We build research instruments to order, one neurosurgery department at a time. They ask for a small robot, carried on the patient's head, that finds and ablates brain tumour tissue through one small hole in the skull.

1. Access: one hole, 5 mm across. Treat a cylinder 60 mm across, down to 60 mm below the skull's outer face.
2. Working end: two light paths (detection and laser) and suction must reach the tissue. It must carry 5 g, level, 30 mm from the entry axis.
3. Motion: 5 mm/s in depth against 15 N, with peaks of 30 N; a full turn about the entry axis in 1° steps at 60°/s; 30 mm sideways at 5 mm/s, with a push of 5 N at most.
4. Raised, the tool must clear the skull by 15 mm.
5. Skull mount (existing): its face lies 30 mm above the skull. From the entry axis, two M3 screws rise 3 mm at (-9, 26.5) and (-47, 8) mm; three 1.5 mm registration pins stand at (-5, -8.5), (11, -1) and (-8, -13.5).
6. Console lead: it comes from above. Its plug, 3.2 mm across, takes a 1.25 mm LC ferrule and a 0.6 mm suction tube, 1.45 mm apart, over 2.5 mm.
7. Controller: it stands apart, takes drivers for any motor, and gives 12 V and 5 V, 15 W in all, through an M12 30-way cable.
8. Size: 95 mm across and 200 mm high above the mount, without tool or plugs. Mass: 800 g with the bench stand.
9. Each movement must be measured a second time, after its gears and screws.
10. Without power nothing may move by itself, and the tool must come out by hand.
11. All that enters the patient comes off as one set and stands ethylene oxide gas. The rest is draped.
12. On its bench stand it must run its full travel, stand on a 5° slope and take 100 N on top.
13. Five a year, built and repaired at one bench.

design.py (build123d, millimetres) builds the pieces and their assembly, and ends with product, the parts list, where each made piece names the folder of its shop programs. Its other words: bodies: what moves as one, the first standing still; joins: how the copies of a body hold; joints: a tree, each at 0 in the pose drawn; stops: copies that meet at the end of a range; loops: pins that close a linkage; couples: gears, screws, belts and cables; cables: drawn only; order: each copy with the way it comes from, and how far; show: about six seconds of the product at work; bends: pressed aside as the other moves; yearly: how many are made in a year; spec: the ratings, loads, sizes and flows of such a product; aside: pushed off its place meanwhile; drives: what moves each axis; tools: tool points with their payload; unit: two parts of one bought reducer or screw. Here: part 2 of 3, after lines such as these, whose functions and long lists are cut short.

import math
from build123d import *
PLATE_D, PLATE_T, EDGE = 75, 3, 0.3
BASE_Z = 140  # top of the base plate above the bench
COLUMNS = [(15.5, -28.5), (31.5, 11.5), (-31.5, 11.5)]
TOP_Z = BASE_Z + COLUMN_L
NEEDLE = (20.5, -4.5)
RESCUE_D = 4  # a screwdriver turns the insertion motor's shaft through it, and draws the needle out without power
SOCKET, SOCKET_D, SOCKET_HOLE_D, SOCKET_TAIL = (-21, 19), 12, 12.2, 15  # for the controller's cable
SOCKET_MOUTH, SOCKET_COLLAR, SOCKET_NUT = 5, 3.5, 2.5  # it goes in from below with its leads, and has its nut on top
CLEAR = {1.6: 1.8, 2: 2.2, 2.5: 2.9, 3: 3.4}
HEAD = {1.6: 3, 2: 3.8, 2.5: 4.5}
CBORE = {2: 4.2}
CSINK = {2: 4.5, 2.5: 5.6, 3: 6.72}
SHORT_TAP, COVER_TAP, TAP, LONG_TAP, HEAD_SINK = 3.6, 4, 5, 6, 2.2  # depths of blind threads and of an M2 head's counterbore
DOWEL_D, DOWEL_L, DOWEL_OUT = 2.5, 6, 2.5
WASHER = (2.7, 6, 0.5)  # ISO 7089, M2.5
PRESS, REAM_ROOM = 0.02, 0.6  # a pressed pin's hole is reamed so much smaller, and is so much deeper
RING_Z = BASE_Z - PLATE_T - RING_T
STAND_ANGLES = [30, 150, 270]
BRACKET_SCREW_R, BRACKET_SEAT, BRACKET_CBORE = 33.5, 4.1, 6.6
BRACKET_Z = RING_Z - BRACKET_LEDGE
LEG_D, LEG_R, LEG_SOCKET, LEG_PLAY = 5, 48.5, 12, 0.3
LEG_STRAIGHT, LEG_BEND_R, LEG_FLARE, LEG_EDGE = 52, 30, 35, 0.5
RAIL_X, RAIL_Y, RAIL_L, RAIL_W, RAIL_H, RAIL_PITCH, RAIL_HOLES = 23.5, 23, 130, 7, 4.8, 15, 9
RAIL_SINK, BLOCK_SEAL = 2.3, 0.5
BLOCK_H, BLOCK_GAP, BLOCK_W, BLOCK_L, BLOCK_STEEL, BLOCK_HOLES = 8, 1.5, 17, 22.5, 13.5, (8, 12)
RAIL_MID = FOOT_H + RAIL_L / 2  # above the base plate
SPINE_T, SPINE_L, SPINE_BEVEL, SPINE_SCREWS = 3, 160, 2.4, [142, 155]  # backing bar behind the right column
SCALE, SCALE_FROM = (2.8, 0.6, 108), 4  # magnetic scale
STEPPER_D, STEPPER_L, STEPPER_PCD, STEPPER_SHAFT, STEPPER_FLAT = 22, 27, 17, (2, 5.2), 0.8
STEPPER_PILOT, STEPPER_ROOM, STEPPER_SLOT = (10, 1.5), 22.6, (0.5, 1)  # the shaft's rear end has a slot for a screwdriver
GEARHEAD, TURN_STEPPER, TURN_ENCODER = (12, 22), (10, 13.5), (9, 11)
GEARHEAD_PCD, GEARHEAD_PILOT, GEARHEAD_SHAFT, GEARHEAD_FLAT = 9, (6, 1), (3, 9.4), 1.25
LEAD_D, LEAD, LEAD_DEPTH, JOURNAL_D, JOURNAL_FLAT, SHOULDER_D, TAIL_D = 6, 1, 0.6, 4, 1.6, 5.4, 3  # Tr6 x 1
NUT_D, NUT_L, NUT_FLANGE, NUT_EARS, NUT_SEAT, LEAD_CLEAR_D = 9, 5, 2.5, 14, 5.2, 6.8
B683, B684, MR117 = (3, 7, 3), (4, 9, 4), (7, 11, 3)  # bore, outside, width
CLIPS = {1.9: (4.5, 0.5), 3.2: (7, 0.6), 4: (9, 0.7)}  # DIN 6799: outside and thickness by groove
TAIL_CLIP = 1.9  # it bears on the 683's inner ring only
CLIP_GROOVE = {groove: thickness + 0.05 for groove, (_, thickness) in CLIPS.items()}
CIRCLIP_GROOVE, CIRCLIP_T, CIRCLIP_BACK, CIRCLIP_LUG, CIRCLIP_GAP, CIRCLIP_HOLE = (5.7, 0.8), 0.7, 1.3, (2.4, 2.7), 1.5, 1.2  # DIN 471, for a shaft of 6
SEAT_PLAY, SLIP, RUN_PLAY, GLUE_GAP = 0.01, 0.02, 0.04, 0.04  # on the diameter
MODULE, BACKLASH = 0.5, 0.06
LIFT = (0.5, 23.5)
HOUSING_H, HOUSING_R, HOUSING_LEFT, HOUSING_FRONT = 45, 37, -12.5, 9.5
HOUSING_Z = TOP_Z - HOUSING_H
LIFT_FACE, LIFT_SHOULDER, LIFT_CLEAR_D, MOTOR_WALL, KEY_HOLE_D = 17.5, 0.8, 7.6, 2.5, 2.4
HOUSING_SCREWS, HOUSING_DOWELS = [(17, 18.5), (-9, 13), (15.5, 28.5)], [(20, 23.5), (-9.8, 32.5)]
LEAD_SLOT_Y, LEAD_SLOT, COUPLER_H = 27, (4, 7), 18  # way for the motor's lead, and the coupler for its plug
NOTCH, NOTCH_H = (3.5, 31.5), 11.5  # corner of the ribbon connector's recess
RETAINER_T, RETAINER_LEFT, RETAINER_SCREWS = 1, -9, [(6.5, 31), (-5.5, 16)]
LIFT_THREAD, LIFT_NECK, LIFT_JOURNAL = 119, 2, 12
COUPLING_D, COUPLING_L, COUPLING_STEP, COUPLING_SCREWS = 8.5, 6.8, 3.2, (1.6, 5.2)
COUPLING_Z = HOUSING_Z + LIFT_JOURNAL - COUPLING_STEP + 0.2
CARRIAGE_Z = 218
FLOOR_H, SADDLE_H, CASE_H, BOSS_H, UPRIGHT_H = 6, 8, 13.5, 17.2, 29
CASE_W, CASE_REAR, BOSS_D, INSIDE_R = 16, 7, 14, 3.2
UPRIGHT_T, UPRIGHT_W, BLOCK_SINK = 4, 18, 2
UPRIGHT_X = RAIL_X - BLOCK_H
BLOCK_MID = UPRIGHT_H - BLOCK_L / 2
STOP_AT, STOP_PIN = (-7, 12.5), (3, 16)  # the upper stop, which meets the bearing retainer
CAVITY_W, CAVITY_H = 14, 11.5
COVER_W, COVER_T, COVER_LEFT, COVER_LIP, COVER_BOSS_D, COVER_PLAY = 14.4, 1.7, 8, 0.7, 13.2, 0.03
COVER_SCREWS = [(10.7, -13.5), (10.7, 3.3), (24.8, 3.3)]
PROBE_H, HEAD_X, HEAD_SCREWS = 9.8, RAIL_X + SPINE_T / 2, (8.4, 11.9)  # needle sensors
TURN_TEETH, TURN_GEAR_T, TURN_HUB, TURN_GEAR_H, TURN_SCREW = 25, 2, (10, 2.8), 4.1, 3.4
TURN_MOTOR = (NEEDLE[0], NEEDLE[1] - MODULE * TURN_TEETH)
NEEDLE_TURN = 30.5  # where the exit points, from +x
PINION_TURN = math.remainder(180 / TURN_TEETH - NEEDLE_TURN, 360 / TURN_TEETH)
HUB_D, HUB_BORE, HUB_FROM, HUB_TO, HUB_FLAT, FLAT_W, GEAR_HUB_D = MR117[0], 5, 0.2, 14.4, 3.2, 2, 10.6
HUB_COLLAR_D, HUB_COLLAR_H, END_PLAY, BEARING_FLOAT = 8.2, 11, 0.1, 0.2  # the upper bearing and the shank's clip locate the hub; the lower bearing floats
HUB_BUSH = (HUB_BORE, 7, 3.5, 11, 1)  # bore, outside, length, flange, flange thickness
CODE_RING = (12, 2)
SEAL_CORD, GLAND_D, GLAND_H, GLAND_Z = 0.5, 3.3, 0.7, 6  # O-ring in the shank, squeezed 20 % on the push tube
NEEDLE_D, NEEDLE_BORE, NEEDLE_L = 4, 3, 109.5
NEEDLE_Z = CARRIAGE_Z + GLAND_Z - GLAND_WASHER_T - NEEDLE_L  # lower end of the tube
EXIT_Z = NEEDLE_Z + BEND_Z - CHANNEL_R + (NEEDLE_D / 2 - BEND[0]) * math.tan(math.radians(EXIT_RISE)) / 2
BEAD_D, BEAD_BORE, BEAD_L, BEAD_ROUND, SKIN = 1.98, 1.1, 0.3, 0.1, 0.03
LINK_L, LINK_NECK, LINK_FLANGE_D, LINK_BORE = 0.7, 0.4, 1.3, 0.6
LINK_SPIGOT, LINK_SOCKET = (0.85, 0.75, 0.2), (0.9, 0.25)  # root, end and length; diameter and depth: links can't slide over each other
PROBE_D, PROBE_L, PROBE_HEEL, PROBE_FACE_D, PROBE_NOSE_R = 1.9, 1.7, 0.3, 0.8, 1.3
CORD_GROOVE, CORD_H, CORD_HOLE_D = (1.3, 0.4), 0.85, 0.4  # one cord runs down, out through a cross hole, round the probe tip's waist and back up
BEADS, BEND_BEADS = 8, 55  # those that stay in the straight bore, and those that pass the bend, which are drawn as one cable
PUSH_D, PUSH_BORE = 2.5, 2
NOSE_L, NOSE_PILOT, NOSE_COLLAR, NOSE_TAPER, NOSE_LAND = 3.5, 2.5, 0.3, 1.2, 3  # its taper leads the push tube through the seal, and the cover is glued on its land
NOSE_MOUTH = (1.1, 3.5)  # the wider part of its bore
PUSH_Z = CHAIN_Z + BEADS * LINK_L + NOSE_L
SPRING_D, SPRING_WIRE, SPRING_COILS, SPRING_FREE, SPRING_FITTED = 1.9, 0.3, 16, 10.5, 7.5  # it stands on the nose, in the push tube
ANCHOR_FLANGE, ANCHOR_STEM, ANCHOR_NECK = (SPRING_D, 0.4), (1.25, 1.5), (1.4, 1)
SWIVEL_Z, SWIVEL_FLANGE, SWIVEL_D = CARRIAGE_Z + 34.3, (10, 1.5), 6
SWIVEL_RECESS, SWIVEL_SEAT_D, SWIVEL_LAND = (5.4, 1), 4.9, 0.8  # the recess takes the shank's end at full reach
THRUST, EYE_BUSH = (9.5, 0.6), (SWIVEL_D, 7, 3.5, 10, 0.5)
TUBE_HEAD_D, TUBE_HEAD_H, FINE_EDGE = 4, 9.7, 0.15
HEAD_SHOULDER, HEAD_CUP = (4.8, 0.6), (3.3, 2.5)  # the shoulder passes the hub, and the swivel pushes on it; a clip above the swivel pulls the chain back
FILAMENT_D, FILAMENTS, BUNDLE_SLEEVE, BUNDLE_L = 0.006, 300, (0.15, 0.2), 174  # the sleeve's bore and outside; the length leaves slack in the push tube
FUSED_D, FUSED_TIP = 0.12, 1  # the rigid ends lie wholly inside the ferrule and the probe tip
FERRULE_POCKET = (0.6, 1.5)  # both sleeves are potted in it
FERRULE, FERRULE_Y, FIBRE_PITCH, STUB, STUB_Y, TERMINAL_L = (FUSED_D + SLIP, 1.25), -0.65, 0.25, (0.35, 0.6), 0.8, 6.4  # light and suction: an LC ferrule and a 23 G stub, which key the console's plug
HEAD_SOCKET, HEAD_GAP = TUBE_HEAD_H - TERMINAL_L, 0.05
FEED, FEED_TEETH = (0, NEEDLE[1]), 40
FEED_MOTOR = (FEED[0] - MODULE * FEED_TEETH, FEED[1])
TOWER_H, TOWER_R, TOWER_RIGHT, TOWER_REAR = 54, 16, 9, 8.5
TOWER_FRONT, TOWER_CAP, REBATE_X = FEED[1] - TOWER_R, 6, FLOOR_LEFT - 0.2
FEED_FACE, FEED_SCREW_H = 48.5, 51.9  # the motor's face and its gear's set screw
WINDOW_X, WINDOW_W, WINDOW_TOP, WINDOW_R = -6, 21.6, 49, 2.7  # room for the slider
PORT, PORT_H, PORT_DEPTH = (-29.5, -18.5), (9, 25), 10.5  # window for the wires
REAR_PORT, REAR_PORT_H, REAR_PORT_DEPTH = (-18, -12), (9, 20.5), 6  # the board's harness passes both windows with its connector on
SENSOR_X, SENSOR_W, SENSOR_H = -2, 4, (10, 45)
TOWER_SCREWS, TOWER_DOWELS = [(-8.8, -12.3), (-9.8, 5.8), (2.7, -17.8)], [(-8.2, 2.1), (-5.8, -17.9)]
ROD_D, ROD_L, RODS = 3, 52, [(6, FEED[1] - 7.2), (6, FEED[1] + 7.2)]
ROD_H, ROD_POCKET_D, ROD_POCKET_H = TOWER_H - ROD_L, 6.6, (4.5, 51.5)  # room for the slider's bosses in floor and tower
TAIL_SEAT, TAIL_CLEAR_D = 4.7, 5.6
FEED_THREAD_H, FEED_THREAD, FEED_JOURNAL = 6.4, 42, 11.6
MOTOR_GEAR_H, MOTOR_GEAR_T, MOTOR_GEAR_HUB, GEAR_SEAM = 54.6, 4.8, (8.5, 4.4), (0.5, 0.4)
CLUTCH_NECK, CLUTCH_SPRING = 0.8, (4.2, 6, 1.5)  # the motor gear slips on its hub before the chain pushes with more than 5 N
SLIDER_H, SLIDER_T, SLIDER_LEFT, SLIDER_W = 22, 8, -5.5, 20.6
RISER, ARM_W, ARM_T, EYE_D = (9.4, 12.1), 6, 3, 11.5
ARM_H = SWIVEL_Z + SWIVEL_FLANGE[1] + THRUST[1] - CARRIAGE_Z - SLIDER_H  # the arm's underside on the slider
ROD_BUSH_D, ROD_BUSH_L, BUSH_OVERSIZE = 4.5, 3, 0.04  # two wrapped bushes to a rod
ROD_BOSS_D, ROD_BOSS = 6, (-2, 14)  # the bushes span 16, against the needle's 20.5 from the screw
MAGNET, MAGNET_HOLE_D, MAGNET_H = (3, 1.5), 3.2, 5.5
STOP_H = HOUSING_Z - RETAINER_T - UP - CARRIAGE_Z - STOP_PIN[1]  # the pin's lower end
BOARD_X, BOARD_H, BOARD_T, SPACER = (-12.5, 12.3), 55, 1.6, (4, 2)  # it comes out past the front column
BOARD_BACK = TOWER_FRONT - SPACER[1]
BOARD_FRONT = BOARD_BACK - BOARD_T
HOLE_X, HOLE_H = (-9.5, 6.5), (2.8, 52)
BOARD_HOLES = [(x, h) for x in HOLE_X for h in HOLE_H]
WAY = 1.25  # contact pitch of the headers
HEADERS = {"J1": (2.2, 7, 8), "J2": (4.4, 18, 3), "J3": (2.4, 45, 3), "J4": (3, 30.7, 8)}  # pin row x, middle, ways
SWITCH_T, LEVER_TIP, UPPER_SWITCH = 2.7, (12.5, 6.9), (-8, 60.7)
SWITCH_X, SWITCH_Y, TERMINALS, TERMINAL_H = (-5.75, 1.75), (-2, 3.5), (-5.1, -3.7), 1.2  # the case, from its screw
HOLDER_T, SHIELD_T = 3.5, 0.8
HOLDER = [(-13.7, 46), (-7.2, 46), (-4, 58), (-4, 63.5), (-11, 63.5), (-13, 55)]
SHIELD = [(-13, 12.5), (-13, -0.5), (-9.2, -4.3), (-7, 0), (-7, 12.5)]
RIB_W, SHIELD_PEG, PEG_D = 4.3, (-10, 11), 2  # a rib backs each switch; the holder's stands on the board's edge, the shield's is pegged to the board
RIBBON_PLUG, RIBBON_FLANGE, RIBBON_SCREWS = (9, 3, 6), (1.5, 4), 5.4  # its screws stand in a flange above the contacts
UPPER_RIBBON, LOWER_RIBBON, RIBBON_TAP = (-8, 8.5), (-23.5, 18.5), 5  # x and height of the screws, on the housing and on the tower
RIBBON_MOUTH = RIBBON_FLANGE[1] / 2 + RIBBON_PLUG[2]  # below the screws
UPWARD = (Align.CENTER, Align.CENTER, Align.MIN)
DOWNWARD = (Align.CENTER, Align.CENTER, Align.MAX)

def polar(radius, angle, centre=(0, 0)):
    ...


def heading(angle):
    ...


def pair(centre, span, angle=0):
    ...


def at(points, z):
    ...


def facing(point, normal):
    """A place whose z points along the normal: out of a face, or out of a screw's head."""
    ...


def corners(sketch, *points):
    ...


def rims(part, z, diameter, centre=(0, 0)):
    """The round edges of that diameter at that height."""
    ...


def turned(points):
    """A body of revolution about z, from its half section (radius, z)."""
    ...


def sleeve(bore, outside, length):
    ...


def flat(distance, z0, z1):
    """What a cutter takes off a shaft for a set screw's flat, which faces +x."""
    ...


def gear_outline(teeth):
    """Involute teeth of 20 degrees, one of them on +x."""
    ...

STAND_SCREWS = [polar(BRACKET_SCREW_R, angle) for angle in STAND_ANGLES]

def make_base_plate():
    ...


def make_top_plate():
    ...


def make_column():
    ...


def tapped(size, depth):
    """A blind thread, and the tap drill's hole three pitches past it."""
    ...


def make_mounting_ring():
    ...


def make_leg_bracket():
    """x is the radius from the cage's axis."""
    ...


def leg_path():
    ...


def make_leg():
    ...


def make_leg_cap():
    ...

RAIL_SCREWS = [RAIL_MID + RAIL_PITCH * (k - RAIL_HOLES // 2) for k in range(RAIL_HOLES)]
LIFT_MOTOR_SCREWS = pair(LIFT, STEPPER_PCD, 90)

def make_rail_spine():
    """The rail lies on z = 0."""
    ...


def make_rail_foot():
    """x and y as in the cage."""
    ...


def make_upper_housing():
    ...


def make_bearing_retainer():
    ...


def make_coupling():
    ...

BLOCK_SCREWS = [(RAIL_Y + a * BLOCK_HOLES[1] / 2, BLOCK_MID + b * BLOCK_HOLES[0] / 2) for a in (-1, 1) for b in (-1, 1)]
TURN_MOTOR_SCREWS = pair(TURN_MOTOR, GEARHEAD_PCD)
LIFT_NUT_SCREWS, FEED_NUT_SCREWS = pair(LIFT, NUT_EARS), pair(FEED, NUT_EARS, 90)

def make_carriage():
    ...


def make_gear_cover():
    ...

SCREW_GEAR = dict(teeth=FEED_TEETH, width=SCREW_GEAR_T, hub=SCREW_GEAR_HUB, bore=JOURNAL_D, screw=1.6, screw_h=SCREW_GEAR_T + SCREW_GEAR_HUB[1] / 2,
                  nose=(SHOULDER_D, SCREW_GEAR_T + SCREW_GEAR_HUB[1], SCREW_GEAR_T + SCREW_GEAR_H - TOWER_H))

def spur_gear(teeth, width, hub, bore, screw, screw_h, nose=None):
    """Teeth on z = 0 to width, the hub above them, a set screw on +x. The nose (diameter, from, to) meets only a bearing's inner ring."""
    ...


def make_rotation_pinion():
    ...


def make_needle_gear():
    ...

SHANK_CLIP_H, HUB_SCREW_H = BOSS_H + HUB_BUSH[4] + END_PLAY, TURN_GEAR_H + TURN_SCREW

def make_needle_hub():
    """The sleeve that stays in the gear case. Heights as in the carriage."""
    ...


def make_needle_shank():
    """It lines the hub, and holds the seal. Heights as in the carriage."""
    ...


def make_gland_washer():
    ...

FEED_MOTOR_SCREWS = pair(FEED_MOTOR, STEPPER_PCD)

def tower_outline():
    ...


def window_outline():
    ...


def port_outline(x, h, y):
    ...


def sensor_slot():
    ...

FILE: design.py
def make_drive_tower():
    with BuildPart() as tower:
        extrude(tower_outline(), TOWER_H)
        chamfer(tower.edges().group_by(Axis.Z)[-1], EDGE)
        with Locations((REBATE_X, 0, 0)):
            Box(40, 60, FLOOR_H, align=(Align.MIN, Align.CENTER, Align.MIN), mode=Mode.SUBTRACT)  # rebate for the carriage's floor
        with Locations(facing((*FEED_MOTOR, 0), (0, 0, -1))):
            CounterBoreHole(STEPPER_PILOT[0] / 2, STEPPER_ROOM / 2, FEED_FACE)
        extrude(window_outline(), TOWER_RIGHT - WINDOW_X, mode=Mode.SUBTRACT)
        extrude(port_outline(PORT, PORT_H, TOWER_FRONT), -PORT_DEPTH, mode=Mode.SUBTRACT)
        extrude(port_outline(REAR_PORT, REAR_PORT_H, TOWER_REAR), REAR_PORT_DEPTH, mode=Mode.SUBTRACT)
        extrude(sensor_slot(), -PORT_DEPTH, mode=Mode.SUBTRACT)
        with at([FEED], TOWER_H):
            CounterBoreHole(LIFT_CLEAR_D / 2, B684[1] / 2, B684[2], TOWER_CAP)
        chamfer(rims(tower, TOWER_H, B684[1], FEED) + rims(tower, TOWER_H, STEPPER_PILOT[0], FEED_MOTOR), EDGE)
        with at(FEED_MOTOR_SCREWS, TOWER_H):
            CounterBoreHole(CLEAR[2] / 2, CBORE[2] / 2, TOWER_H - FEED_FACE - MOTOR_WALL, TOWER_CAP)
        with Locations(*[facing((*p, FLOOR_H), (0, 0, -1)) for p in RODS]):
            CounterBoreHole(ROD_D / 2, ROD_POCKET_D / 2, ROD_POCKET_H[1] - FLOOR_H)
        with Locations(*[facing((*p, FLOOR_H), (0, 0, -1)) for p in TOWER_SCREWS]):
            tapped(2, TAP)
        with Locations(*[facing((*p, FLOOR_H), (0, 0, -1)) for p in TOWER_DOWELS]):
            Hole(DOWEL_D / 2, DOWEL_L / 2 + REAM_ROOM)
        with Locations(*[facing((x, TOWER_FRONT, HOLE_H[1]), (0, -1, 0)) for x in HOLE_X]):
            tapped(2, SHORT_TAP)
        with Locations(*[facing((x, TOWER_REAR, h), (0, 1, 0)) for x, h in pair(LOWER_RIBBON, RIBBON_SCREWS)]):
            Hole(1.6 / 2, RIBBON_TAP)
        with Locations(facing((FEED_MOTOR[0], TOWER_REAR, FEED_SCREW_H), (0, 1, 0))):
            Hole(KEY_HOLE_D / 2, TOWER_REAR - FEED[1])  # for the key to the motor gear
    return tower.part


def make_clutch_hub():
    """The motor gear slips between its shoulder and the clutch spring. z = 0 is its lower end."""
    outside, shoulder = MOTOR_GEAR_HUB
    top = shoulder + MOTOR_GEAR_T + CLUTCH_NECK
    with BuildPart() as hub:
        Cylinder(outside / 2, shoulder, align=UPWARD)
        chamfer(rims(hub, 0, outside), EDGE)
        Cylinder((JOURNAL_D - SLIP) / 2, top, align=UPWARD)
        Cylinder(STEPPER_SHAFT[0] / 2, shoulder, align=UPWARD, mode=Mode.SUBTRACT)
        with Locations((0, 0, top)):
            tapped(2, TAP)
        with Locations(facing((outside / 2, 0, FEED_SCREW_H - MOTOR_GEAR_H + shoulder), (1, 0, 0))):
            Hole(2 / 2, outside / 2)
    return hub.part


def make_motor_gear():
    with BuildPart() as gear:
        extrude(gear_outline(FEED_TEETH), MOTOR_GEAR_T)
        Hole(JOURNAL_D / 2)
        tip = MODULE * (FEED_TEETH + 2)
        with Locations((0, 0, (MOTOR_GEAR_T - GEAR_SEAM[0]) / 2)):
            add(sleeve(tip - 2 * GEAR_SEAM[1], tip + 2, GEAR_SEAM[0]), mode=Mode.SUBTRACT)  # groove round the teeth
    return gear.part


def make_screw_gear():
    return spur_gear(**SCREW_GEAR)


def arm_outline():
    with BuildSketch() as outline:
        with Locations(NEEDLE):
            Circle(EYE_D / 2)
            Rectangle(NEEDLE[0] - RISER[0], ARM_W, align=(Align.MAX, Align.CENTER))
        fillet(outline.vertices().filter_by_position(Axis.X, RISER[1], NEEDLE[0]), INSIDE_R)
        fillet(outline.vertices().group_by(Axis.X)[0], 1)
    return outline.sketch


def slider_outline():
    front, rear, right = FEED[1] - SLIDER_W / 2, FEED[1] + SLIDER_W / 2, TOWER_RIGHT - 0.2
    with BuildSketch() as outline:
        with BuildLine():
            Polyline((SLIDER_LEFT, front), (right, front), (RISER[1], FEED[1] - ARM_W / 2), (RISER[1], FEED[1] + ARM_W / 2), (right, rear), (SLIDER_LEFT, rear), close=True)
        make_face()
        fillet(corners(outline, (SLIDER_LEFT, front), (SLIDER_LEFT, rear)), 1)
    return outline.sketch


def make_slider():
    """x and y as in the cage."""
    with BuildPart() as slider:
        extrude(slider_outline(), SLIDER_T)
        with at(RODS, ROD_BOSS[0]):
            Cylinder(ROD_BOSS_D / 2, ROD_BOSS[1] - ROD_BOSS[0], align=UPWARD)
        with BuildSketch():  # riser
            add(arm_outline())
            add(slider_outline(), mode=Mode.INTERSECT)
        extrude(amount=ARM_H)
        with BuildSketch(Plane.XY.offset(ARM_H)):
            add(arm_outline())
        extrude(amount=ARM_T)
        with at([NEEDLE], ARM_H + ARM_T):
            Hole(EYE_BUSH[1] / 2)
        with at([FEED], SLIDER_T):
            CounterBoreHole(LEAD_CLEAR_D / 2, NUT_D / 2, NUT_SEAT)
        with at(RODS, ROD_BOSS[1]):
            Hole(ROD_BUSH_D / 2)
        chamfer(rims(slider, SLIDER_T, NUT_D, FEED) + rims(slider, ARM_H + ARM_T, EYE_BUSH[1], NEEDLE) + [e for p in RODS for h in ROD_BOSS for e in rims(slider, h, ROD_BUSH_D, p)], EDGE)
        with Locations(*[facing((*p, 0), (0, 0, -1)) for p in FEED_NUT_SCREWS]):
            CounterBoreHole(CLEAR[2] / 2, CBORE[2] / 2, HEAD_SINK)
        with Locations(facing((SENSOR_X, FEED[1] - SLIDER_W / 2, MAGNET_H), (0, -1, 0))):
            Hole(MAGNET_HOLE_D / 2, MAGNET[1])
    return slider.part


SWIVEL_CLIP_H = SWIVEL_FLANGE[1] + THRUST[1] + ARM_T + EYE_BUSH[4]
SWIVEL_H = SWIVEL_CLIP_H + CIRCLIP_GROOVE[1] + SWIVEL_LAND
TUBE_HEAD_Z, HEAD_CLIP_H = SWIVEL_Z + SWIVEL_RECESS[1], SWIVEL_H - SWIVEL_RECESS[1]
PUSH_L = TUBE_HEAD_Z + HEAD_SOCKET - PUSH_Z


def make_swivel():
    """It stays in the slider's eye; the inner needle's head comes up through it, and is clipped."""
    shaft, flange, groove, bore = (SWIVEL_D - RUN_PLAY) / 2, SWIVEL_FLANGE[0] / 2, SWIVEL_CLIP_H + CIRCLIP_GROOVE[1], (TUBE_HEAD_D + SLIP) / 2
    (recess, depth), seat, root = SWIVEL_RECESS, SWIVEL_RECESS[1] + HEAD_SHOULDER[1], CIRCLIP_GROOVE[0] / 2
    return turned([(recess / 2, 0), (flange - EDGE, 0), (flange, EDGE), (flange, SWIVEL_FLANGE[1]), (shaft, SWIVEL_FLANGE[1]), (shaft, SWIVEL_CLIP_H), (root, SWIVEL_CLIP_H), (root, groove), (shaft, groove),
                   (shaft, SWIVEL_H - FINE_EDGE), (shaft - FINE_EDGE, SWIVEL_H), (bore, SWIVEL_H), (bore, seat), (SWIVEL_SEAT_D / 2, seat), (SWIVEL_SEAT_D / 2, depth), (recess / 2, depth)])


def make_tube_head():
    """It shuts the push tube, and its cup takes the console's plug. z = 0 is the underside of its shoulder."""
    stem, socket, groove, floor = (TUBE_HEAD_D - SLIP) / 2, (PUSH_D + HEAD_GAP) / 2, HEAD_CLIP_H + CLIP_GROOVE[3.2], TUBE_HEAD_H - HEAD_CUP[1]
    shoulder, seat = HEAD_SHOULDER[0] / 2, HEAD_SHOULDER[1]
    with BuildPart() as head:
        add(turned([(socket, 0), (shoulder, 0), (shoulder, seat), (stem, seat), (stem, HEAD_CLIP_H), (3.2 / 2, HEAD_CLIP_H), (3.2 / 2, groove), (stem, groove), (stem, TUBE_HEAD_H - FINE_EDGE),
                    (stem - FINE_EDGE, TUBE_HEAD_H), (HEAD_CUP[0] / 2, TUBE_HEAD_H), (HEAD_CUP[0] / 2, floor), (0, floor), (0, HEAD_SOCKET), (socket, HEAD_SOCKET)]))
        for y, (_, outside) in ((FERRULE_Y, FERRULE), (STUB_Y, STUB)):
            with at([(0, y)], floor):
                Hole((outside + HEAD_GAP) / 2, floor - HEAD_SOCKET)
    return head.part


def make_cord_spring():
    return sleeve(SPRING_D - 2 * SPRING_WIRE, SPRING_D, SPRING_FITTED)


def make_cord_anchor():
    """The cord's ends come out of the cross hole, and are knotted round the neck; light guides and suction tube slide through. z = 0 lies on the spring."""
    (flange, rim), (stem, length) = ANCHOR_FLANGE, ANCHOR_STEM
    waist, neck = ANCHOR_NECK[0] / 2, rim + ANCHOR_NECK[1]
    with BuildPart() as anchor:
        add(turned([(LINK_BORE / 2, -length), (stem / 2, -length), (stem / 2, 0), (flange / 2, 0), (flange / 2, rim), (waist, rim), (waist, neck), (flange / 2, neck), (flange / 2, neck + rim), (LINK_BORE / 2, neck + rim)]))
        with Locations(facing((0, 0, (rim + neck) / 2), (1, 0, 0))):
            Hole(CORD_HOLE_D / 2)
    return anchor.part


def make_push_tube():
    return sleeve(PUSH_BORE, PUSH_D, PUSH_L)


def link_spigot(seat):
    """Half section of flange and spigot, whose seat lies at that height."""
    root, end, length = LINK_SPIGOT
    return [(LINK_FLANGE_D / 2, seat + LINK_L - LINK_NECK), (LINK_FLANGE_D / 2, seat), (root / 2, seat), (end / 2, seat - length), (LINK_BORE / 2, seat - length)]


def link_socket(way):
    """Half section of the socket and its seat on z = 0; the link lies above (1) or below (-1)."""
    return [(LINK_BORE / 2, way * LINK_SOCKET[1]), (LINK_SOCKET[0] / 2, way * LINK_SOCKET[1]), (LINK_SOCKET[0] / 2, 0), ((BEAD_BORE - SLIP) / 2, 0)]


def make_push_nose():
    """It ends the push tube, and is the chain's first link. z = 0 is the tube's end."""
    pilot, land, mouth, floor = (PUSH_BORE - SLIP) / 2, (BEAD_D - GLUE_GAP) / 2, NOSE_MOUTH[0] / 2, NOSE_PILOT - NOSE_MOUTH[1]
    return turned([(LINK_BORE / 2, floor), (mouth, floor), (mouth, NOSE_PILOT), (pilot, NOSE_PILOT), (pilot, 0), (PUSH_D / 2, 0), (PUSH_D / 2, -NOSE_COLLAR),
                   (land, -NOSE_TAPER), (land, -NOSE_LAND), *link_spigot(-NOSE_L)])


def make_chain_link():
    """z = 0 is its upper seat; the magnet is glued on its neck."""
    return turned([*link_socket(-1), ((BEAD_BORE - SLIP) / 2, -LINK_NECK), *link_spigot(-LINK_L)])


def make_probe_tip():
    """The last link. It hangs in the cord's loop; the suction tube and the light guides' fused ends, with their sleeves, are potted in its bore. z = 0 is its seat."""
    (waist, width), outside = CORD_GROOVE, PROBE_D / 2
    with BuildPart() as probe:
        with BuildSketch(Plane.XZ):
            with BuildLine():
                heel = Polyline((PROBE_FACE_D / 2, PROBE_L), (LINK_BORE / 2, PROBE_L), *link_socket(1), (outside, PROBE_HEEL), (outside, CORD_H - width / 2))
                RadiusArc(heel @ 1, heel @ 0, -PROBE_NOSE_R)
            make_face()
        revolve(axis=Axis.Z)
        with Locations((0, 0, CORD_H - width / 2)):
            add(sleeve(waist, 2 * PROBE_D, width), mode=Mode.SUBTRACT)
        with Locations(facing((0, 0, CORD_H), (1, 0, 0))):
            Hole(CORD_HOLE_D / 2)
    return probe.part


# ---------------------------------------------------------------- board and switches


def make_junction_board():
    """x as in the cage, y up from the carriage's underside."""
    with BuildPart() as board:
        with Locations((BOARD_X[0], 0, 0)):
            Box(BOARD_X[1] - BOARD_X[0], BOARD_H, BOARD_T, align=(Align.MIN, Align.MIN, Align.MIN))
        with at([*BOARD_HOLES, SHIELD_PEG], BOARD_T):
            Hole(CLEAR[2] / 2)
    return board.part


def make_switch_holder():
    with BuildPart() as holder:
        with BuildSketch() as outline:
            Polygon(*HOLDER, align=None)
            fillet(outline.vertices(), 0.8)
        extrude(amount=HOLDER_T)
        with Locations((UPPER_SWITCH[0] - SWITCH_X[1], BOARD_H, 0)):
            Box(RIB_W, UPPER_SWITCH[1] + SWITCH_Y[0] - BOARD_H, BOARD_T, align=(Align.MIN, Align.MIN, Align.MAX))
        with at([(HOLE_X[0], HOLE_H[1]), UPPER_SWITCH], HOLDER_T):
            Hole(CLEAR[2] / 2 + 0.1)
    return holder.part


def make_switch_shield():
    with BuildPart() as shield:
        with BuildSketch() as outline:
            Polygon(*SHIELD, align=None)
            fillet(outline.vertices(), 0.5)
        extrude(amount=SHIELD_T)
        with Locations((HOLE_X[0] + SWITCH_X[1], HOLE_H[0] - SWITCH_Y[0], 0)):
            Box(RIB_W, SHIELD[0][1] - HOLE_H[0] + SWITCH_Y[0], SWITCH_T, align=(Align.MAX, Align.MIN, Align.MAX))
        with at([SHIELD_PEG], -SWITCH_T):
            Cylinder(PEG_D / 2, BOARD_T, align=DOWNWARD)
        with at([(HOLE_X[0], HOLE_H[0])], SHIELD_T):
            Hole(CLEAR[2] / 2 + 0.1)
    return shield.part


# ---------------------------------------------------------------- bought parts


def socket(size, depth):
    """The hexagon socket under the current place."""
    with BuildPart() as key:
        with BuildSketch():
            RegularPolygon(size / 2, 6, major_radius=False)
        extrude(amount=-depth)
    return key.part


def make_cap_screw(size, length):
    with BuildPart() as screw:
        Cylinder(HEAD[size] / 2, size, align=UPWARD)
        chamfer(rims(screw, size, HEAD[size]), size / 10)
        Cylinder(size / 2, length, align=DOWNWARD)
        with Locations((0, 0, size)):
            add(socket(2 if size > 2 else 1.5, 0.55 * size), mode=Mode.SUBTRACT)
    return screw.part


def make_sunk_screw(size, length):
    with BuildPart() as screw:
        add(turned([(0, 0), (CSINK[size] / 2, 0), (size / 2, (size - CSINK[size]) / 2), (size / 2, -length), (0, -length)]))
        add(socket({2: 1.3, 2.5: 1.5, 3: 2}[size], 0.44 * size), mode=Mode.SUBTRACT)
    return screw.part


def make_set_screw(size, length):
    with BuildPart() as screw:
        Cylinder(size / 2, length, align=DOWNWARD)
        chamfer(rims(screw, -length, size), 0.12 * size)
        add(socket(0.45 * size, 0.39 * length), mode=Mode.SUBTRACT)
    return screw.part


def make_hex_nut():
    with BuildPart() as nut:
        with BuildSketch():
            RegularPolygon(4 / 2, 6, major_radius=False)
            Circle(2 / 2, mode=Mode.SUBTRACT)
        extrude(amount=1.6)
    return nut.part


def make_pin(diameter, length):
    with BuildPart() as pin:
        Cylinder(diameter / 2, length, align=UPWARD)
        chamfer(pin.edges().filter_by(GeomType.CIRCLE), diameter / 10)
    return pin.part


def make_clip(groove):
    outside, thickness = CLIPS[groove]
    with BuildPart() as clip:
        with BuildSketch():
            Circle(outside / 2)
            Circle(groove / 2, mode=Mode.SUBTRACT)
            Polygon((0, -0.42 * groove), (outside / 2, -0.5 * groove), (outside / 2, 0.5 * groove), (0, 0.42 * groove), align=None, mode=Mode.SUBTRACT)
        extrude(amount=thickness)
    return clip.part

def make_circlip():
    inner, across = CIRCLIP_GROOVE[0] / 2, (CIRCLIP_GAP + CIRCLIP_LUG[0]) / 2
    outer = inner + CIRCLIP_LUG[1]
    with BuildPart() as ring:
        with BuildSketch():
            with Locations((0, 0.2 * CIRCLIP_BACK)):
                Circle(inner + 0.8 * CIRCLIP_BACK)
            with Locations(*pair((0, -0.6 * inner), 2 * across)):
                Rectangle(CIRCLIP_LUG[0], outer, align=(Align.CENTER, Align.MAX))
            Circle(outer, mode=Mode.INTERSECT)
            Circle(inner, mode=Mode.SUBTRACT)
            Rectangle(CIRCLIP_GAP, 2 * outer, align=(Align.CENTER, Align.MAX), mode=Mode.SUBTRACT)
            with Locations(*pair((0, -math.sqrt((outer - CIRCLIP_HOLE) ** 2 - across**2)), 2 * across)):
                Circle(CIRCLIP_HOLE / 2, mode=Mode.SUBTRACT)
        extrude(amount=CIRCLIP_T)
    return ring.part


def ball_track(bearing, play=0.0):
    bore, outside, width = bearing
    with BuildPart() as track:
        with Locations((0, 0, width / 2)):
            Torus((bore + outside) / 4, 0.14 * (outside - bore) + play)
    return track.part


def make_inner_ring(bearing):
    bore, outside, width = bearing
    with BuildPart() as ring:
        add(sleeve(bore, bore + 0.32 * (outside - bore), width))
        add(ball_track(bearing, 0.01), mode=Mode.SUBTRACT)
    return ring.part


def make_outer_ring(bearing):
    """With the balls and shields, which lie back from its faces."""
    bore, outside, width = bearing
    inner, rim = (bore + 0.32 * (outside - bore)) / 2 + 0.03, (outside - 0.3 * (outside - bore)) / 2
    with BuildPart() as ring:
        add(turned([(inner, 0.3), (rim, 0.3), (rim, 0), (outside / 2, 0), (outside / 2, width), (rim, width), (rim, width - 0.3), (inner, width - 0.3)]))
        add(ball_track(bearing))
    return ring.part


def make_flanged_bush(bush):
    bore, outside, length, flange, thickness = bush
    return turned([(bore / 2, thickness - length), (outside / 2, thickness - length), (outside / 2, 0), (flange / 2, 0), (flange / 2, thickness), (bore / 2, thickness)])


def make_seal():
    with BuildPart() as ring:
        Torus((GLAND_D + PUSH_D) / 4, SEAL_CORD / 2)
    return ring.part


def make_magnetic_bead():
    with BuildPart() as bead:
        add(sleeve(BEAD_BORE, BEAD_D, BEAD_L))
        fillet(rims(bead, 0, BEAD_D) + rims(bead, BEAD_L, BEAD_D), BEAD_ROUND)
    return bead.part


def make_fibre_ferrule():
    with BuildPart() as ferrule:
        Cylinder(FERRULE[1] / 2, TERMINAL_L, align=UPWARD)
        chamfer(rims(ferrule, TERMINAL_L, FERRULE[1]), 0.2)
        with at(pair((0, 0), FIBRE_PITCH), TERMINAL_L):
            Hole(FERRULE[0] / 2)
        Cylinder(FERRULE_POCKET[0] / 2, FERRULE_POCKET[1], align=UPWARD, mode=Mode.SUBTRACT)
    return ferrule.part


def make_light_guide():
    """Its upper fused end, with the sleeve lapped over it. z = 0 is the ferrule's underside."""
    fused, outside, lap = FUSED_D / 2, BUNDLE_SLEEVE[1] / 2, FERRULE_POCKET[1]
    return turned([(0, 0), (outside, 0), (outside, lap), (fused, lap), (fused, TERMINAL_L), (0, TERMINAL_L)])  # the rest, down to the probe's face, is drawn as a cable


def rail_section(play=0.0):
    side, waist, top = RAIL_W / 2 + play, RAIL_W / 2 - 0.6 + play, RAIL_H + play
    half = [(side, 0), (side, 2.2), (waist, 2.8), (waist, 3.3), (side, 3.8), (side, top - 0.2), (side - 0.2, top)]
    with BuildSketch(Plane.YZ) as section:
        Polygon(*half, *[(-y, z) for y, z in half[::-1]], align=None)
    return section.sketch


def make_rail():
    with BuildPart() as rail:
        extrude(rail_section(), RAIL_L / 2, both=True)
        with at([(h - RAIL_MID, 0) for h in RAIL_SCREWS], RAIL_H):
            CounterBoreHole(1.2, CBORE[2] / 2, RAIL_SINK)
    return rail.part


def make_rail_block():
    with BuildPart() as block:
        with Locations((0, 0, BLOCK_H)):
            Box(BLOCK_STEEL, BLOCK_W, BLOCK_H - BLOCK_GAP - BLOCK_SEAL, align=DOWNWARD)
            with GridLocations(*BLOCK_HOLES, 2, 2):
                Hole(2 / 2, 2.5)
        extrude(rail_section(0.05), BLOCK_L, both=True, mode=Mode.SUBTRACT)
    return block.part


def make_block_caps():
    """The two end caps, and the bottom seals between them."""
    with BuildPart() as cap:
        with Locations((0, 0, BLOCK_GAP)):
            Box(BLOCK_L, BLOCK_W - 0.4, BLOCK_H - BLOCK_GAP - 0.3, align=UPWARD)
        with Locations((0, 0, BLOCK_GAP + BLOCK_SEAL)):
            Box(BLOCK_STEEL, BLOCK_W, BLOCK_H, align=UPWARD, mode=Mode.SUBTRACT)
        extrude(rail_section(0.1), BLOCK_L, both=True, mode=Mode.SUBTRACT)
    return cap.part


def lead_thread(length):
    """Right-hand Tr6 x 1 from z = 0 up: one turn is grooved, and repeated."""
    crest, root = LEAD_D / 2, LEAD_D / 2 - LEAD_DEPTH
    with BuildPart() as groove:
        with BuildSketch(Plane.XZ):
            Polygon((root, -0.16), (crest + 0.1, -0.35), (crest + 0.1, 0.35), (root, 0.16), align=None)
        sweep(path=Helix(LEAD, LEAD, root), is_frenet=True)
    with BuildPart() as turn:
        Cylinder(crest, LEAD, align=UPWARD, rotation=(0, 0, 180))
        for k in (-1, 0, 1):
            add(Pos(0, 0, k * LEAD) * groove.part, mode=Mode.SUBTRACT)
    ends = turn.faces().filter_by(GeomType.PLANE).filter_by(Axis.Z).sort_by(Axis.Z)
    flanks = [face for face in turn.faces() if face not in ends]
    turns = round(length / LEAD)
    return Solid(Shell([ends[0], *[Pos(0, 0, k * LEAD) * face for k in range(turns) for face in flanks], Pos(0, 0, (turns - 1) * LEAD) * ends[-1]]))


def make_lift_screw():
    """z = 0 is the thread's lower end."""
    shoulder, journal = LIFT_THREAD + LIFT_NECK, (JOURNAL_D - SEAT_PLAY) / 2
    groove, top = shoulder + 2 * B684[2], shoulder + LIFT_JOURNAL
    with BuildPart() as end:
        add(turned([(0, LIFT_THREAD), (2.3, LIFT_THREAD), (2.3, shoulder - 1), (SHOULDER_D / 2, shoulder - 1), (SHOULDER_D / 2, shoulder), (journal, shoulder), (journal, groove), (3.2 / 2, groove), (3.2 / 2, groove + CLIP_GROOVE[3.2]),
                    (journal, groove + CLIP_GROOVE[3.2]), (journal, top - EDGE), (journal - EDGE, top), (0, top)]))
        add(flat(JOURNAL_FLAT, top - 2.7, top), mode=Mode.SUBTRACT)
        add(lead_thread(LIFT_THREAD), clean=False)
    return end.part


def make_feed_screw():
    """z = 0 is the thread's lower end."""
    top, journal, tail = FEED_THREAD + FEED_JOURNAL, (JOURNAL_D - SEAT_PLAY) / 2, (TAIL_D - SEAT_PLAY) / 2
    groove = TAIL_SEAT - B683[2] - FEED_THREAD_H
    with BuildPart() as ends:
        add(turned([(0, FEED_THREAD), (journal, FEED_THREAD), (journal, top - EDGE), (journal - EDGE, top), (0, top)]))
        add(flat(JOURNAL_FLAT, TOWER_H + 0.4 - FEED_THREAD_H, top), mode=Mode.SUBTRACT)
        add(turned([(0, 0), (tail, 0), (tail, groove), (TAIL_CLIP / 2, groove), (TAIL_CLIP / 2, groove - CLIP_GROOVE[TAIL_CLIP]), (tail, groove - CLIP_GROOVE[TAIL_CLIP]), (tail, groove - 1.2), (tail - EDGE, groove - 1.5), (0, groove - 1.5)]))
        add(lead_thread(FEED_THREAD), clean=False)
    return ends.part


def make_lead_nut():
    """The flange stands on z = 0."""
    with BuildPart() as nut:
        with BuildSketch() as flange:
            Circle(NUT_D / 2 + 0.7)
            with Locations(*pair((0, 0), NUT_EARS)):
                Circle(2.2)
            Polygon(*[polar(r, a, c) for r, a, c in ((5.2, 65, (0, 0)), (5.2, 115, (0, 0)), (2.2, 115, (-NUT_EARS / 2, 0)), (2.2, 245, (-NUT_EARS / 2, 0)),
                                                    (5.2, 245, (0, 0)), (5.2, 295, (0, 0)), (2.2, 295, (NUT_EARS / 2, 0)), (2.2, 65, (NUT_EARS / 2, 0)))], align=None)
        extrude(amount=NUT_FLANGE)
        Cylinder(NUT_D / 2 - 0.02, NUT_L, align=DOWNWARD)
        Hole(LEAD_D / 2)
        with at(pair((0, 0), NUT_EARS), NUT_FLANGE):
            Hole(2 / 2)
    return nut.part


def make_stepper_stator():
    """The face is z = 0, the shaft points to +z, the encoder fills the rear."""
    with BuildPart() as stator:
        Cylinder(STEPPER_D / 2, STEPPER_L, align=DOWNWARD)
        chamfer(stator.edges().filter_by(GeomType.CIRCLE), 0.5)
        Cylinder(STEPPER_PILOT[0] / 2 - 0.01, STEPPER_PILOT[1], align=UPWARD)
        with Locations((0, 0, -20)):
            add(sleeve(STEPPER_D - 0.6, STEPPER_D, 0.4), mode=Mode.SUBTRACT)
        with Locations(facing((0, 0, -STEPPER_L), (0, 0, -1))):
            CounterBoreHole(STEPPER_SHAFT[0] / 2 + 0.02, RESCUE_D / 2, 2 * STEPPER_SLOT[1])
        with Locations((0, 0, -4)):
            Cylinder(5.6, 14, align=DOWNWARD, mode=Mode.SUBTRACT)
        with at(pair((0, 0), STEPPER_PCD), -1.5):
            Cylinder(2 / 2, 3, mode=Mode.SUBTRACT)
    return stator.part


def make_stepper_rotor():
    with BuildPart() as rotor:
        with Locations((0, 0, STEPPER_SHAFT[1])):
            Cylinder((STEPPER_SHAFT[0] - SEAT_PLAY) / 2, STEPPER_SHAFT[1] + STEPPER_L, align=DOWNWARD)
        with Locations((0, 0, -STEPPER_L)):
            Box(STEPPER_SHAFT[0], *STEPPER_SLOT, align=UPWARD, mode=Mode.SUBTRACT)
        with Locations((0, 0, -4.05)):
            Cylinder(5.5, 13.9, align=DOWNWARD)
        add(flat(STEPPER_FLAT, STEPPER_PILOT[1] + 0.4, STEPPER_SHAFT[1]), mode=Mode.SUBTRACT)
    return rotor.part


def make_gearhead():
    """The face is z = 0, the shaft points to -z."""
    with BuildPart() as gearhead:
        Cylinder(GEARHEAD[0] / 2, GEARHEAD[1], align=UPWARD)
        chamfer(gearhead.edges().filter_by(GeomType.CIRCLE), EDGE)
        Cylinder(GEARHEAD_PILOT[0] / 2 - 0.01, GEARHEAD_PILOT[1], align=DOWNWARD)
        with Locations((0, 0, GEARHEAD[1])):
            Cylinder(TURN_STEPPER[0] / 2 + 0.2, 1, align=UPWARD)
        with Locations((0, 0, 0.8), (0, 0, 16.8)):
            add(sleeve(GEARHEAD[0] - 0.3, GEARHEAD[0], 0.2), mode=Mode.SUBTRACT)
        with Locations((GEARHEAD[0] / 2 + 0.7, 0, 18.5)):
            Cylinder(1.1, 8, rotation=(90, 0, 0), mode=Mode.SUBTRACT)  # crimp of the motor flange
        with Locations((0, 0, 2)):
            Cylinder(GEARHEAD_SHAFT[0] / 2 + 0.02, 7, mode=Mode.SUBTRACT)
        with Locations((0, 0, 4)):
            Cylinder(3.1, 2.1, align=UPWARD, mode=Mode.SUBTRACT)
        with at(pair((0, 0), GEARHEAD_PCD, 45), 1.5):
            Cylinder(1.6 / 2, 3, mode=Mode.SUBTRACT)
    return gearhead.part


def make_gearhead_shaft():
    with BuildPart() as shaft:
        with Locations((0, 0, 4.05)):
            Cylinder(3, 2, align=UPWARD)
            Cylinder((GEARHEAD_SHAFT[0] - SEAT_PLAY) / 2, GEARHEAD_SHAFT[1] + 4.05, align=DOWNWARD)
        add(flat(GEARHEAD_FLAT, -GEARHEAD_SHAFT[1], -3), mode=Mode.SUBTRACT)
    return shaft.part


def make_can(size):
    with BuildPart() as can:
        Cylinder(size[0] / 2, size[1], align=UPWARD)
        chamfer(rims(can, size[1], size[0]), 0.2)
    return can.part


def make_block(size):
    with BuildPart() as block:
        Box(*size, align=UPWARD)
    return block.part


def hexagon_collar(height):
    with BuildPart() as collar:
        with BuildSketch():
            RegularPolygon(7, 6, major_radius=False)
            Circle(7.8, mode=Mode.INTERSECT)
            Circle(SOCKET_D / 2, mode=Mode.SUBTRACT)
        extrude(amount=height)
    return collar.part


def make_panel_socket():
    """z = 0 is the underside of the panel."""
    face, mouth = PLATE_T + 1, PLATE_T + SOCKET_MOUTH
    with BuildPart() as body:
        add(turned([(0, face), (4.5, face), (4.5, mouth), (SOCKET_D / 2, mouth), (SOCKET_D / 2, -5), (5.2, -5), (5.2, -9), (5.5, -9), (5.5, 1 - SOCKET_TAIL), (4.5, -SOCKET_TAIL), (0, -SOCKET_TAIL)]))
        add(hexagon_collar(-SOCKET_COLLAR), rotation=(0, 0, 30))
        with Locations((4.4, 0, face)):
            Box(1, 1.2, 3.5, align=UPWARD)  # key
        for count, radius in ((16, 3.5), (10, 2.3), (4, 1)):
            with Locations((0, 0, face)):
                with PolarLocations(radius, count):
                    Cylinder(0.2, 2, align=DOWNWARD, mode=Mode.SUBTRACT)
    return body.part


def make_socket_nut():
    return hexagon_collar(SOCKET_NUT)


def make_ribbon_connector():
    """Its back lies on z = 0; the ribbon leaves toward -y."""
    with BuildPart() as body:
        Box(RIBBON_PLUG[0], RIBBON_FLANGE[1], RIBBON_FLANGE[0], align=UPWARD)
        with Locations((0, -RIBBON_MOUTH, 0)):
            Box(RIBBON_PLUG[0], RIBBON_PLUG[2], RIBBON_PLUG[1], align=(Align.CENTER, Align.MIN, Align.MIN))
        with at(pair((0, 0), RIBBON_SCREWS), RIBBON_FLANGE[0]):
            Hole(CLEAR[1.6] / 2)
    return body.part


def make_side_header(ways):
    """The pin row lies along y at x = 0; the mouth faces -x."""
    width = WAY * (ways - 1) + 3
    with BuildPart() as header:
        with Locations((1.05, 0, 0)):
            Box(5.5, width, 3.5, align=(Align.MAX, Align.CENTER, Align.MIN))
        with Locations((-1.2, 0, 0.5)):
            Box(4, width - 1, 2.5, align=(Align.MAX, Align.CENTER, Align.MIN), mode=Mode.SUBTRACT)
        with at(pair((-2, 0), width - 2.4, 90), 3.25):
            Box(1, 0.8, 0.5, mode=Mode.SUBTRACT)
    return header.part


def make_plug(ways):
    """The wires leave toward -x from x = -4.2."""
    with BuildPart() as plug:
        Box(3.25, WAY * (ways - 1) + 1.96, 2.53, align=(Align.MAX, Align.CENTER, Align.CENTER))
        with Locations((-3.25, 0, 0)):
            Box(0.95, WAY * (ways - 1) + 3, 3.2, align=(Align.MAX, Align.CENTER, Align.CENTER))
    return plug.part


def make_top_header(ways):
    width = WAY * (ways - 1) + 3
    with BuildPart() as header:
        with Locations((-0.45, 0, 0)):
            Box(3.2, width, 4.2, align=UPWARD)
        with Locations((-0.45, 0, 0.95)):
            Box(2.5, width - 1, 4, align=UPWARD, mode=Mode.SUBTRACT)
    return header.part


def make_switch():
    """The screw hole is the origin, the lever lies toward +y, the terminals toward -y."""
    with BuildPart() as case:
        with Locations((SWITCH_X[0], SWITCH_Y[0], 0)):
            Box(SWITCH_X[1] - SWITCH_X[0], SWITCH_Y[1] - SWITCH_Y[0], SWITCH_T, align=(Align.MIN, Align.MIN, Align.MIN))
        with Locations((-1.5, SWITCH_Y[1], SWITCH_T / 2)):
            Box(1, 0.8, 1.2)  # plunger
        with at([(x, SWITCH_Y[0] - TERMINAL_H / 2) for x in TERMINALS], SWITCH_T / 2):
            Box(0.9, TERMINAL_H, 0.4)
        Hole(2.3 / 2)
        add(make_switch_lever(), mode=Mode.SUBTRACT)
    return case.part


def make_switch_lever():
    root, top, leaf = SWITCH_X[0] + 0.5, SWITCH_Y[1], 0.15
    with BuildPart() as lever:
        with BuildSketch(Plane.XY.offset(0.25)):
            Polygon((root, 0.5), (root + leaf, 0.5), (root + leaf, top), (root + 1, top), (LEVER_TIP[0], LEVER_TIP[1] - leaf), LEVER_TIP, (root + 1, top + leaf), (root, top + leaf), align=None)
        extrude(amount=SWITCH_T - 0.5)
    return lever.part


def make_hall_probe():
    with BuildPart() as probe:
        Cylinder(3 / 2, 4.8, align=DOWNWARD)
        with BuildSketch():
            RegularPolygon(1.7, 6, major_radius=False)
        extrude(amount=1.2)
    return probe.part


def make_read_head():
    """Its flange lies on y = 0; heights as in the carriage."""
    with BuildPart() as head:
        with Locations((0, 0, 1.5)):
            Box(4, RAIL_Y - RAIL_W / 2 - SCALE[1] - 0.3 - CASE_REAR, 5, align=(Align.CENTER, Align.MIN, Align.MIN))
            Box(4, 2, CASE_H - 1.5, align=(Align.CENTER, Align.MIN, Align.MIN))
        with Locations(*[facing((0, 2, h), (0, 1, 0)) for h in HEAD_SCREWS]):
            Hole(CLEAR[1.6] / 2)
    return head.part


def make_slider_sensor():
    with BuildPart() as sensor:
        with BuildSketch():
            SlotOverall(SENSOR_H[1] - SENSOR_H[0], SENSOR_W, rotation=90)
        extrude(amount=FEED[1] - WINDOW_W / 2 - BOARD_BACK)
    return sensor.part


# ---------------------------------------------------------------- assembly

EXIT = heading(NEEDLE_TURN)
SCREW_GEAR_TURN = 180 / FEED_TEETH
LIFT_SCREW_Z = HOUSING_Z - LIFT_THREAD - LIFT_NECK
SLIDER_Z = CARRIAGE_Z + SLIDER_H
TOP, BOTTOM, LEFT, RIGHT, FRONT, REAR = (0, 0, 1), (0, 0, -1), (-1, 0, 0), (1, 0, 0), (0, -1, 0), (0, 1, 0)


def on_carriage(point, height, turn=0):
    return Location((*point, CARRIAGE_Z + height), (0, 0, turn))


def on_needle(z, turn=NEEDLE_TURN):
    return Location((*NEEDLE, z), (0, 0, turn))


def radial(place, radius, height):
    """On the x axis of a place, facing outward."""
    return place * facing((radius, 0, height), RIGHT)


def beyond_exit(radius):
    return (*polar(radius, NEEDLE_TURN, NEEDLE), EXIT_Z)


if __name__ == "__main__":
    flip = Rot(180, 0, 0)
    carriage = Pos(0, 0, CARRIAGE_Z)
    board = Location(Plane(origin=(0, BOARD_BACK, CARRIAGE_Z), x_dir=RIGHT, z_dir=FRONT))
    board_rear = lambda x, h: Location(Plane(origin=(x, BOARD_BACK, CARRIAGE_Z + h), x_dir=LEFT, z_dir=REAR))
    on_board = lambda name: board * Pos(*HEADERS[name][:2], BOARD_T)
    rail = Location(Plane(origin=(RAIL_X, RAIL_Y, BASE_Z + RAIL_MID), x_dir=TOP, z_dir=LEFT))
    block = rail * Pos(CARRIAGE_Z + BLOCK_MID - BASE_Z - RAIL_MID, 0, 0)
    lift_motor = Pos(*LIFT, HOUSING_Z + LIFT_FACE) * flip
    coupling = Location((*LIFT, COUPLING_Z), (0, 0, 180))
    turn_motor = on_carriage(TURN_MOTOR, CASE_H)
    pinion, needle_gear = on_carriage(TURN_MOTOR, TURN_GEAR_H, PINION_TURN), on_needle(CARRIAGE_Z + TURN_GEAR_H)
    lower_switch = Location(Plane(origin=(HOLE_X[0], BOARD_FRONT - SWITCH_T, CARRIAGE_Z + HOLE_H[0]), x_dir=RIGHT, z_dir=REAR))
    upper_switch = Location(Plane(origin=(UPPER_SWITCH[0], BOARD_FRONT, CARRIAGE_Z + UPPER_SWITCH[1]), x_dir=LEFT, z_dir=REAR))
    ribbons = [Location(Plane(origin=p, x_dir=LEFT, z_dir=REAR)) for p in ((UPPER_RIBBON[0], NOTCH[1], HOUSING_Z + UPPER_RIBBON[1]), (LOWER_RIBBON[0], TOWER_REAR, CARRIAGE_Z + LOWER_RIBBON[1]))]
    coupler = Location(Plane(origin=(HOUSING_LEFT, LEAD_SLOT_Y, HOUSING_Z + COUPLER_H), x_dir=BOTTOM, z_dir=LEFT))
    links = [on_needle(PUSH_Z - NOSE_L - k * LINK_L) for k in range(BEADS)]
    legs = [Rot(0, 0, angle) * Pos(LEG_R, 0, BRACKET_Z + LEG_SOCKET) for angle in STAND_ANGLES]
    heel = Pos(leg_path() @ 1) * Rot(0, -LEG_FLARE, 0)
    inner_684, outer_684, inner_117, outer_117 = make_inner_ring(B684), make_outer_ring(B684), make_inner_ring(MR117), make_outer_ring(MR117)
    seats_684 = [Pos(*LIFT, HOUSING_Z), Pos(*LIFT, HOUSING_Z + B684[2]), on_carriage(FEED, TOWER_H - B684[2])]
    seats_117 = [on_carriage(NEEDLE, CAVITY_H), on_carriage(NEEDLE, COVER_LIP)]
    tail_seat = on_carriage(FEED, TAIL_SEAT - B683[2])
    column, bracket, leg, leg_cap, dowel = make_column(), make_leg_bracket(), make_leg(), make_leg_cap(), make_pin(DOWEL_D, DOWEL_L)
    stator, rotor, nut, rod, rod_bush = make_stepper_stator(), make_stepper_rotor(), make_lead_nut(), make_pin(ROD_D, ROD_L), sleeve(ROD_D + RUN_PLAY, ROD_BUSH_D + BUSH_OVERSIZE, ROD_BUSH_L)
    bead, link, spacer, ribbon_connector = make_magnetic_bead(), make_chain_link(), sleeve(CLEAR[2], *SPACER), make_ribbon_connector()
    switch, lever, clip, set_screw, gear_screw, washer = make_switch(), make_switch_lever(), make_clip(3.2), make_set_screw(2, 3), make_set_screw(1.6, 3), sleeve(*WASHER)
    long_header, long_plug, short_header, short_plug, rear_header, rear_plug = make_side_header(8), make_plug(8), make_side_header(3), make_plug(3), make_top_header(4), make_plug(4)
    cap = {size: make_cap_screw(*size) for size in ((1.6, 4), (1.6, 5), (2, 4), (2, 5), (2, 6), (2, 8), (2, 10), (2.5, 12))}
    sunk = {size: make_sunk_screw(*size) for size in ((2, 5), (2, 8), (2.5, 8), (3, 10))}

    assembly = Compound(children=[
        Pos(0, 0, BASE_Z - PLATE_T) * make_base_plate(),  # Base plate-1
        Pos(0, 0, TOP_Z) * make_top_plate(),  # Top plate-1
        *[Pos(*p, BASE_Z) * column for p in COLUMNS],  # Column
        *[facing((*p, z), way) * sunk[3, 10] for z, way in ((BASE_Z - PLATE_T, BOTTOM), (TOP_Z + PLATE_T, TOP)) for p in COLUMNS],  # Column screw
        Pos(0, 0, RING_Z) * make_mounting_ring(),  # Mounting ring-1
        *[Location((0, 0, BRACKET_Z), (0, 0, angle)) * bracket for angle in STAND_ANGLES],  # Leg bracket
        *[facing((*p, BRACKET_Z + BRACKET_SEAT), BOTTOM) * washer for p in STAND_SCREWS],  # Bracket washer
        *[facing((*p, BRACKET_Z + BRACKET_SEAT - WASHER[2]), BOTTOM) * cap[2.5, 12] for p in STAND_SCREWS],  # Bracket screw
        *[place * leg for place in legs],  # Leg
        *[place * heel * leg_cap for place in legs],  # Leg cap
        Pos(*SOCKET, TOP_Z) * make_panel_socket(),  # Panel socket-1
        Pos(*SOCKET, TOP_Z + PLATE_T) * make_socket_nut(),  # Socket nut-1

        Location(Plane(origin=(RAIL_X, RAIL_Y, BASE_Z), x_dir=TOP, z_dir=RIGHT)) * make_rail_spine(),  # Rail spine-1
        *[facing((RAIL_X + SPINE_T, RAIL_Y, BASE_Z + h), RIGHT) * sunk[2, 8] for h in SPINE_SCREWS],  # Spine screw
        Pos(0, 0, BASE_Z) * make_rail_foot(),  # Rail foot-1
        rail * make_rail(),  # Rail-1
        *[facing((RAIL_X - RAIL_H + RAIL_SINK, RAIL_Y, BASE_Z + h), LEFT) * cap[2, 5] for h in RAIL_SCREWS],  # Rail screw
        block * make_rail_block(),  # Rail block-1
        block * make_block_caps(),  # Rail block caps-1
        Pos(HEAD_X, RAIL_Y - (RAIL_W + SCALE[1]) / 2, BASE_Z + SCALE_FROM) * make_block(SCALE),  # Magnetic scale-1

        Pos(0, 0, HOUSING_Z) * make_upper_housing(),  # Upper housing-1
        *[Pos(*p, TOP_Z + PLATE_T) * sunk[2.5, 8] for p in HOUSING_SCREWS],  # Housing screw
        *[Pos(*p, TOP_Z + DOWEL_OUT - DOWEL_L) * dowel for p in HOUSING_DOWELS],  # Dowel
        lift_motor * Rot(0, 0, 90) * stator,  # Stepper stator-1
        lift_motor * Rot(0, 0, 180) * rotor,  # Stepper rotor-1
        *[facing((*p, HOUSING_Z + LIFT_FACE - MOTOR_WALL), BOTTOM) * cap[2, 5] for p in LIFT_MOTOR_SCREWS],  # Stepper screw
        coupling * make_coupling(),  # Coupling-1
        radial(coupling, STEPPER_FLAT + 3, COUPLING_SCREWS[1]) * set_screw,  # Set screw-1
        radial(coupling, JOURNAL_FLAT + 2.5, COUPLING_SCREWS[0]) * make_set_screw(2, 2.5),  # Coupling set screw-1
        Location((*LIFT, LIFT_SCREW_Z), (0, 0, 180)) * make_lift_screw(),  # Insertion lead screw-1
        *[seat * inner_684 for seat in seats_684],  # Screw bearing inner ring
        *[seat * outer_684 for seat in seats_684],  # Screw bearing outer ring
        Pos(*LIFT, HOUSING_Z + 2 * B684[2]) * clip,  # Screw clip-1
        Pos(0, 0, HOUSING_Z - RETAINER_T) * make_bearing_retainer(),  # Bearing retainer-1
        *[facing((*p, HOUSING_Z - RETAINER_T), BOTTOM) * cap[2, 5] for p in RETAINER_SCREWS],  # Retainer screw
        *[place * ribbon_connector for place in ribbons],  # Ribbon connector
        *[place * Pos(*p, RIBBON_FLANGE[0]) * cap[1.6, 4] for place in ribbons for p in pair((0, 0), RIBBON_SCREWS)],  # Connector screw

        carriage * make_carriage(),  # Carriage-1
        *[facing((UPRIGHT_X - UPRIGHT_T + BLOCK_SINK, y, CARRIAGE_Z + h), LEFT) * cap[2, 4] for y, h in BLOCK_SCREWS],  # Block screw
        on_carriage(LIFT, SADDLE_H) * nut,  # Insertion nut-1
        on_carriage(STOP_AT, STOP_H) * make_pin(*STOP_PIN),  # Stop pin-1
        *[on_carriage(p, h + HEAD_SINK) * flip * cap[2, 8] for h, points in ((0, LIFT_NUT_SCREWS), (SLIDER_H, FEED_NUT_SCREWS)) for p in points],  # Nut screw
        on_carriage((HEAD_X, CASE_REAR), 0) * make_read_head(),  # Read head-1
        *[facing((HEAD_X, CASE_REAR + 2, CARRIAGE_Z + h), REAR) * cap[1.6, 5] for h in HEAD_SCREWS],  # Read head screw

        turn_motor * Rot(0, 0, -45) * make_gearhead(),  # Gearhead-1
        turn_motor * Rot(0, 0, PINION_TURN) * make_gearhead_shaft(),  # Gearhead shaft-1
        turn_motor * Pos(0, 0, GEARHEAD[1] + 1) * make_can((TURN_STEPPER[0], TURN_STEPPER[1] - 1)),  # Rotation stepper-1
        turn_motor * Pos(0, 0, GEARHEAD[1] + TURN_STEPPER[1]) * make_can(TURN_ENCODER),  # Rotation encoder-1
        *[on_carriage(p, CAVITY_H) * flip * cap[1.6, 4] for p in TURN_MOTOR_SCREWS],  # Gearhead screw
        pinion * make_rotation_pinion(),  # Rotation pinion-1
        radial(pinion, GEARHEAD_FLAT + 3, TURN_SCREW) * gear_screw,  # Gear set screw-1
        needle_gear * make_needle_gear(),  # Needle gear-1
        radial(needle_gear, HUB_FLAT + 3, TURN_SCREW) * gear_screw,  # Gear set screw-2
        on_needle(CARRIAGE_Z) * make_needle_hub(),  # Needle hub-1
        on_needle(CARRIAGE_Z + HUB_COLLAR_H - CODE_RING[1]) * sleeve(HUB_D + GLUE_GAP, *CODE_RING),  # Code ring-1
        facing((NEEDLE[0], CASE_REAR, CARRIAGE_Z + PROBE_H), REAR) * make_hall_probe(),  # Hall probe-1
        *[seat * inner_117 for seat in seats_117],  # Hub bearing inner ring
        *[seat * outer_117 for seat in seats_117],  # Hub bearing outer ring
        carriage * make_gear_cover(),  # Gear cover-1
        *[on_carriage(p, 0) * flip * sunk[2, 5] for p in COVER_SCREWS],  # Cover screw
        on_carriage(NEEDLE, BOSS_H) * make_flanged_bush(HUB_BUSH),  # Hub bush-1
        on_carriage(NEEDLE, SHANK_CLIP_H, 180) * make_clip(4),  # Clip-1
        on_needle(CARRIAGE_Z) * make_needle_shank(),  # Needle shank-1
        on_needle(CARRIAGE_Z + GLAND_Z + GLAND_H / 2) * make_seal(),  # Seal-1

        on_needle(NEEDLE_Z + NEEDLE_L) * make_gland_washer(),  # Gland washer-1
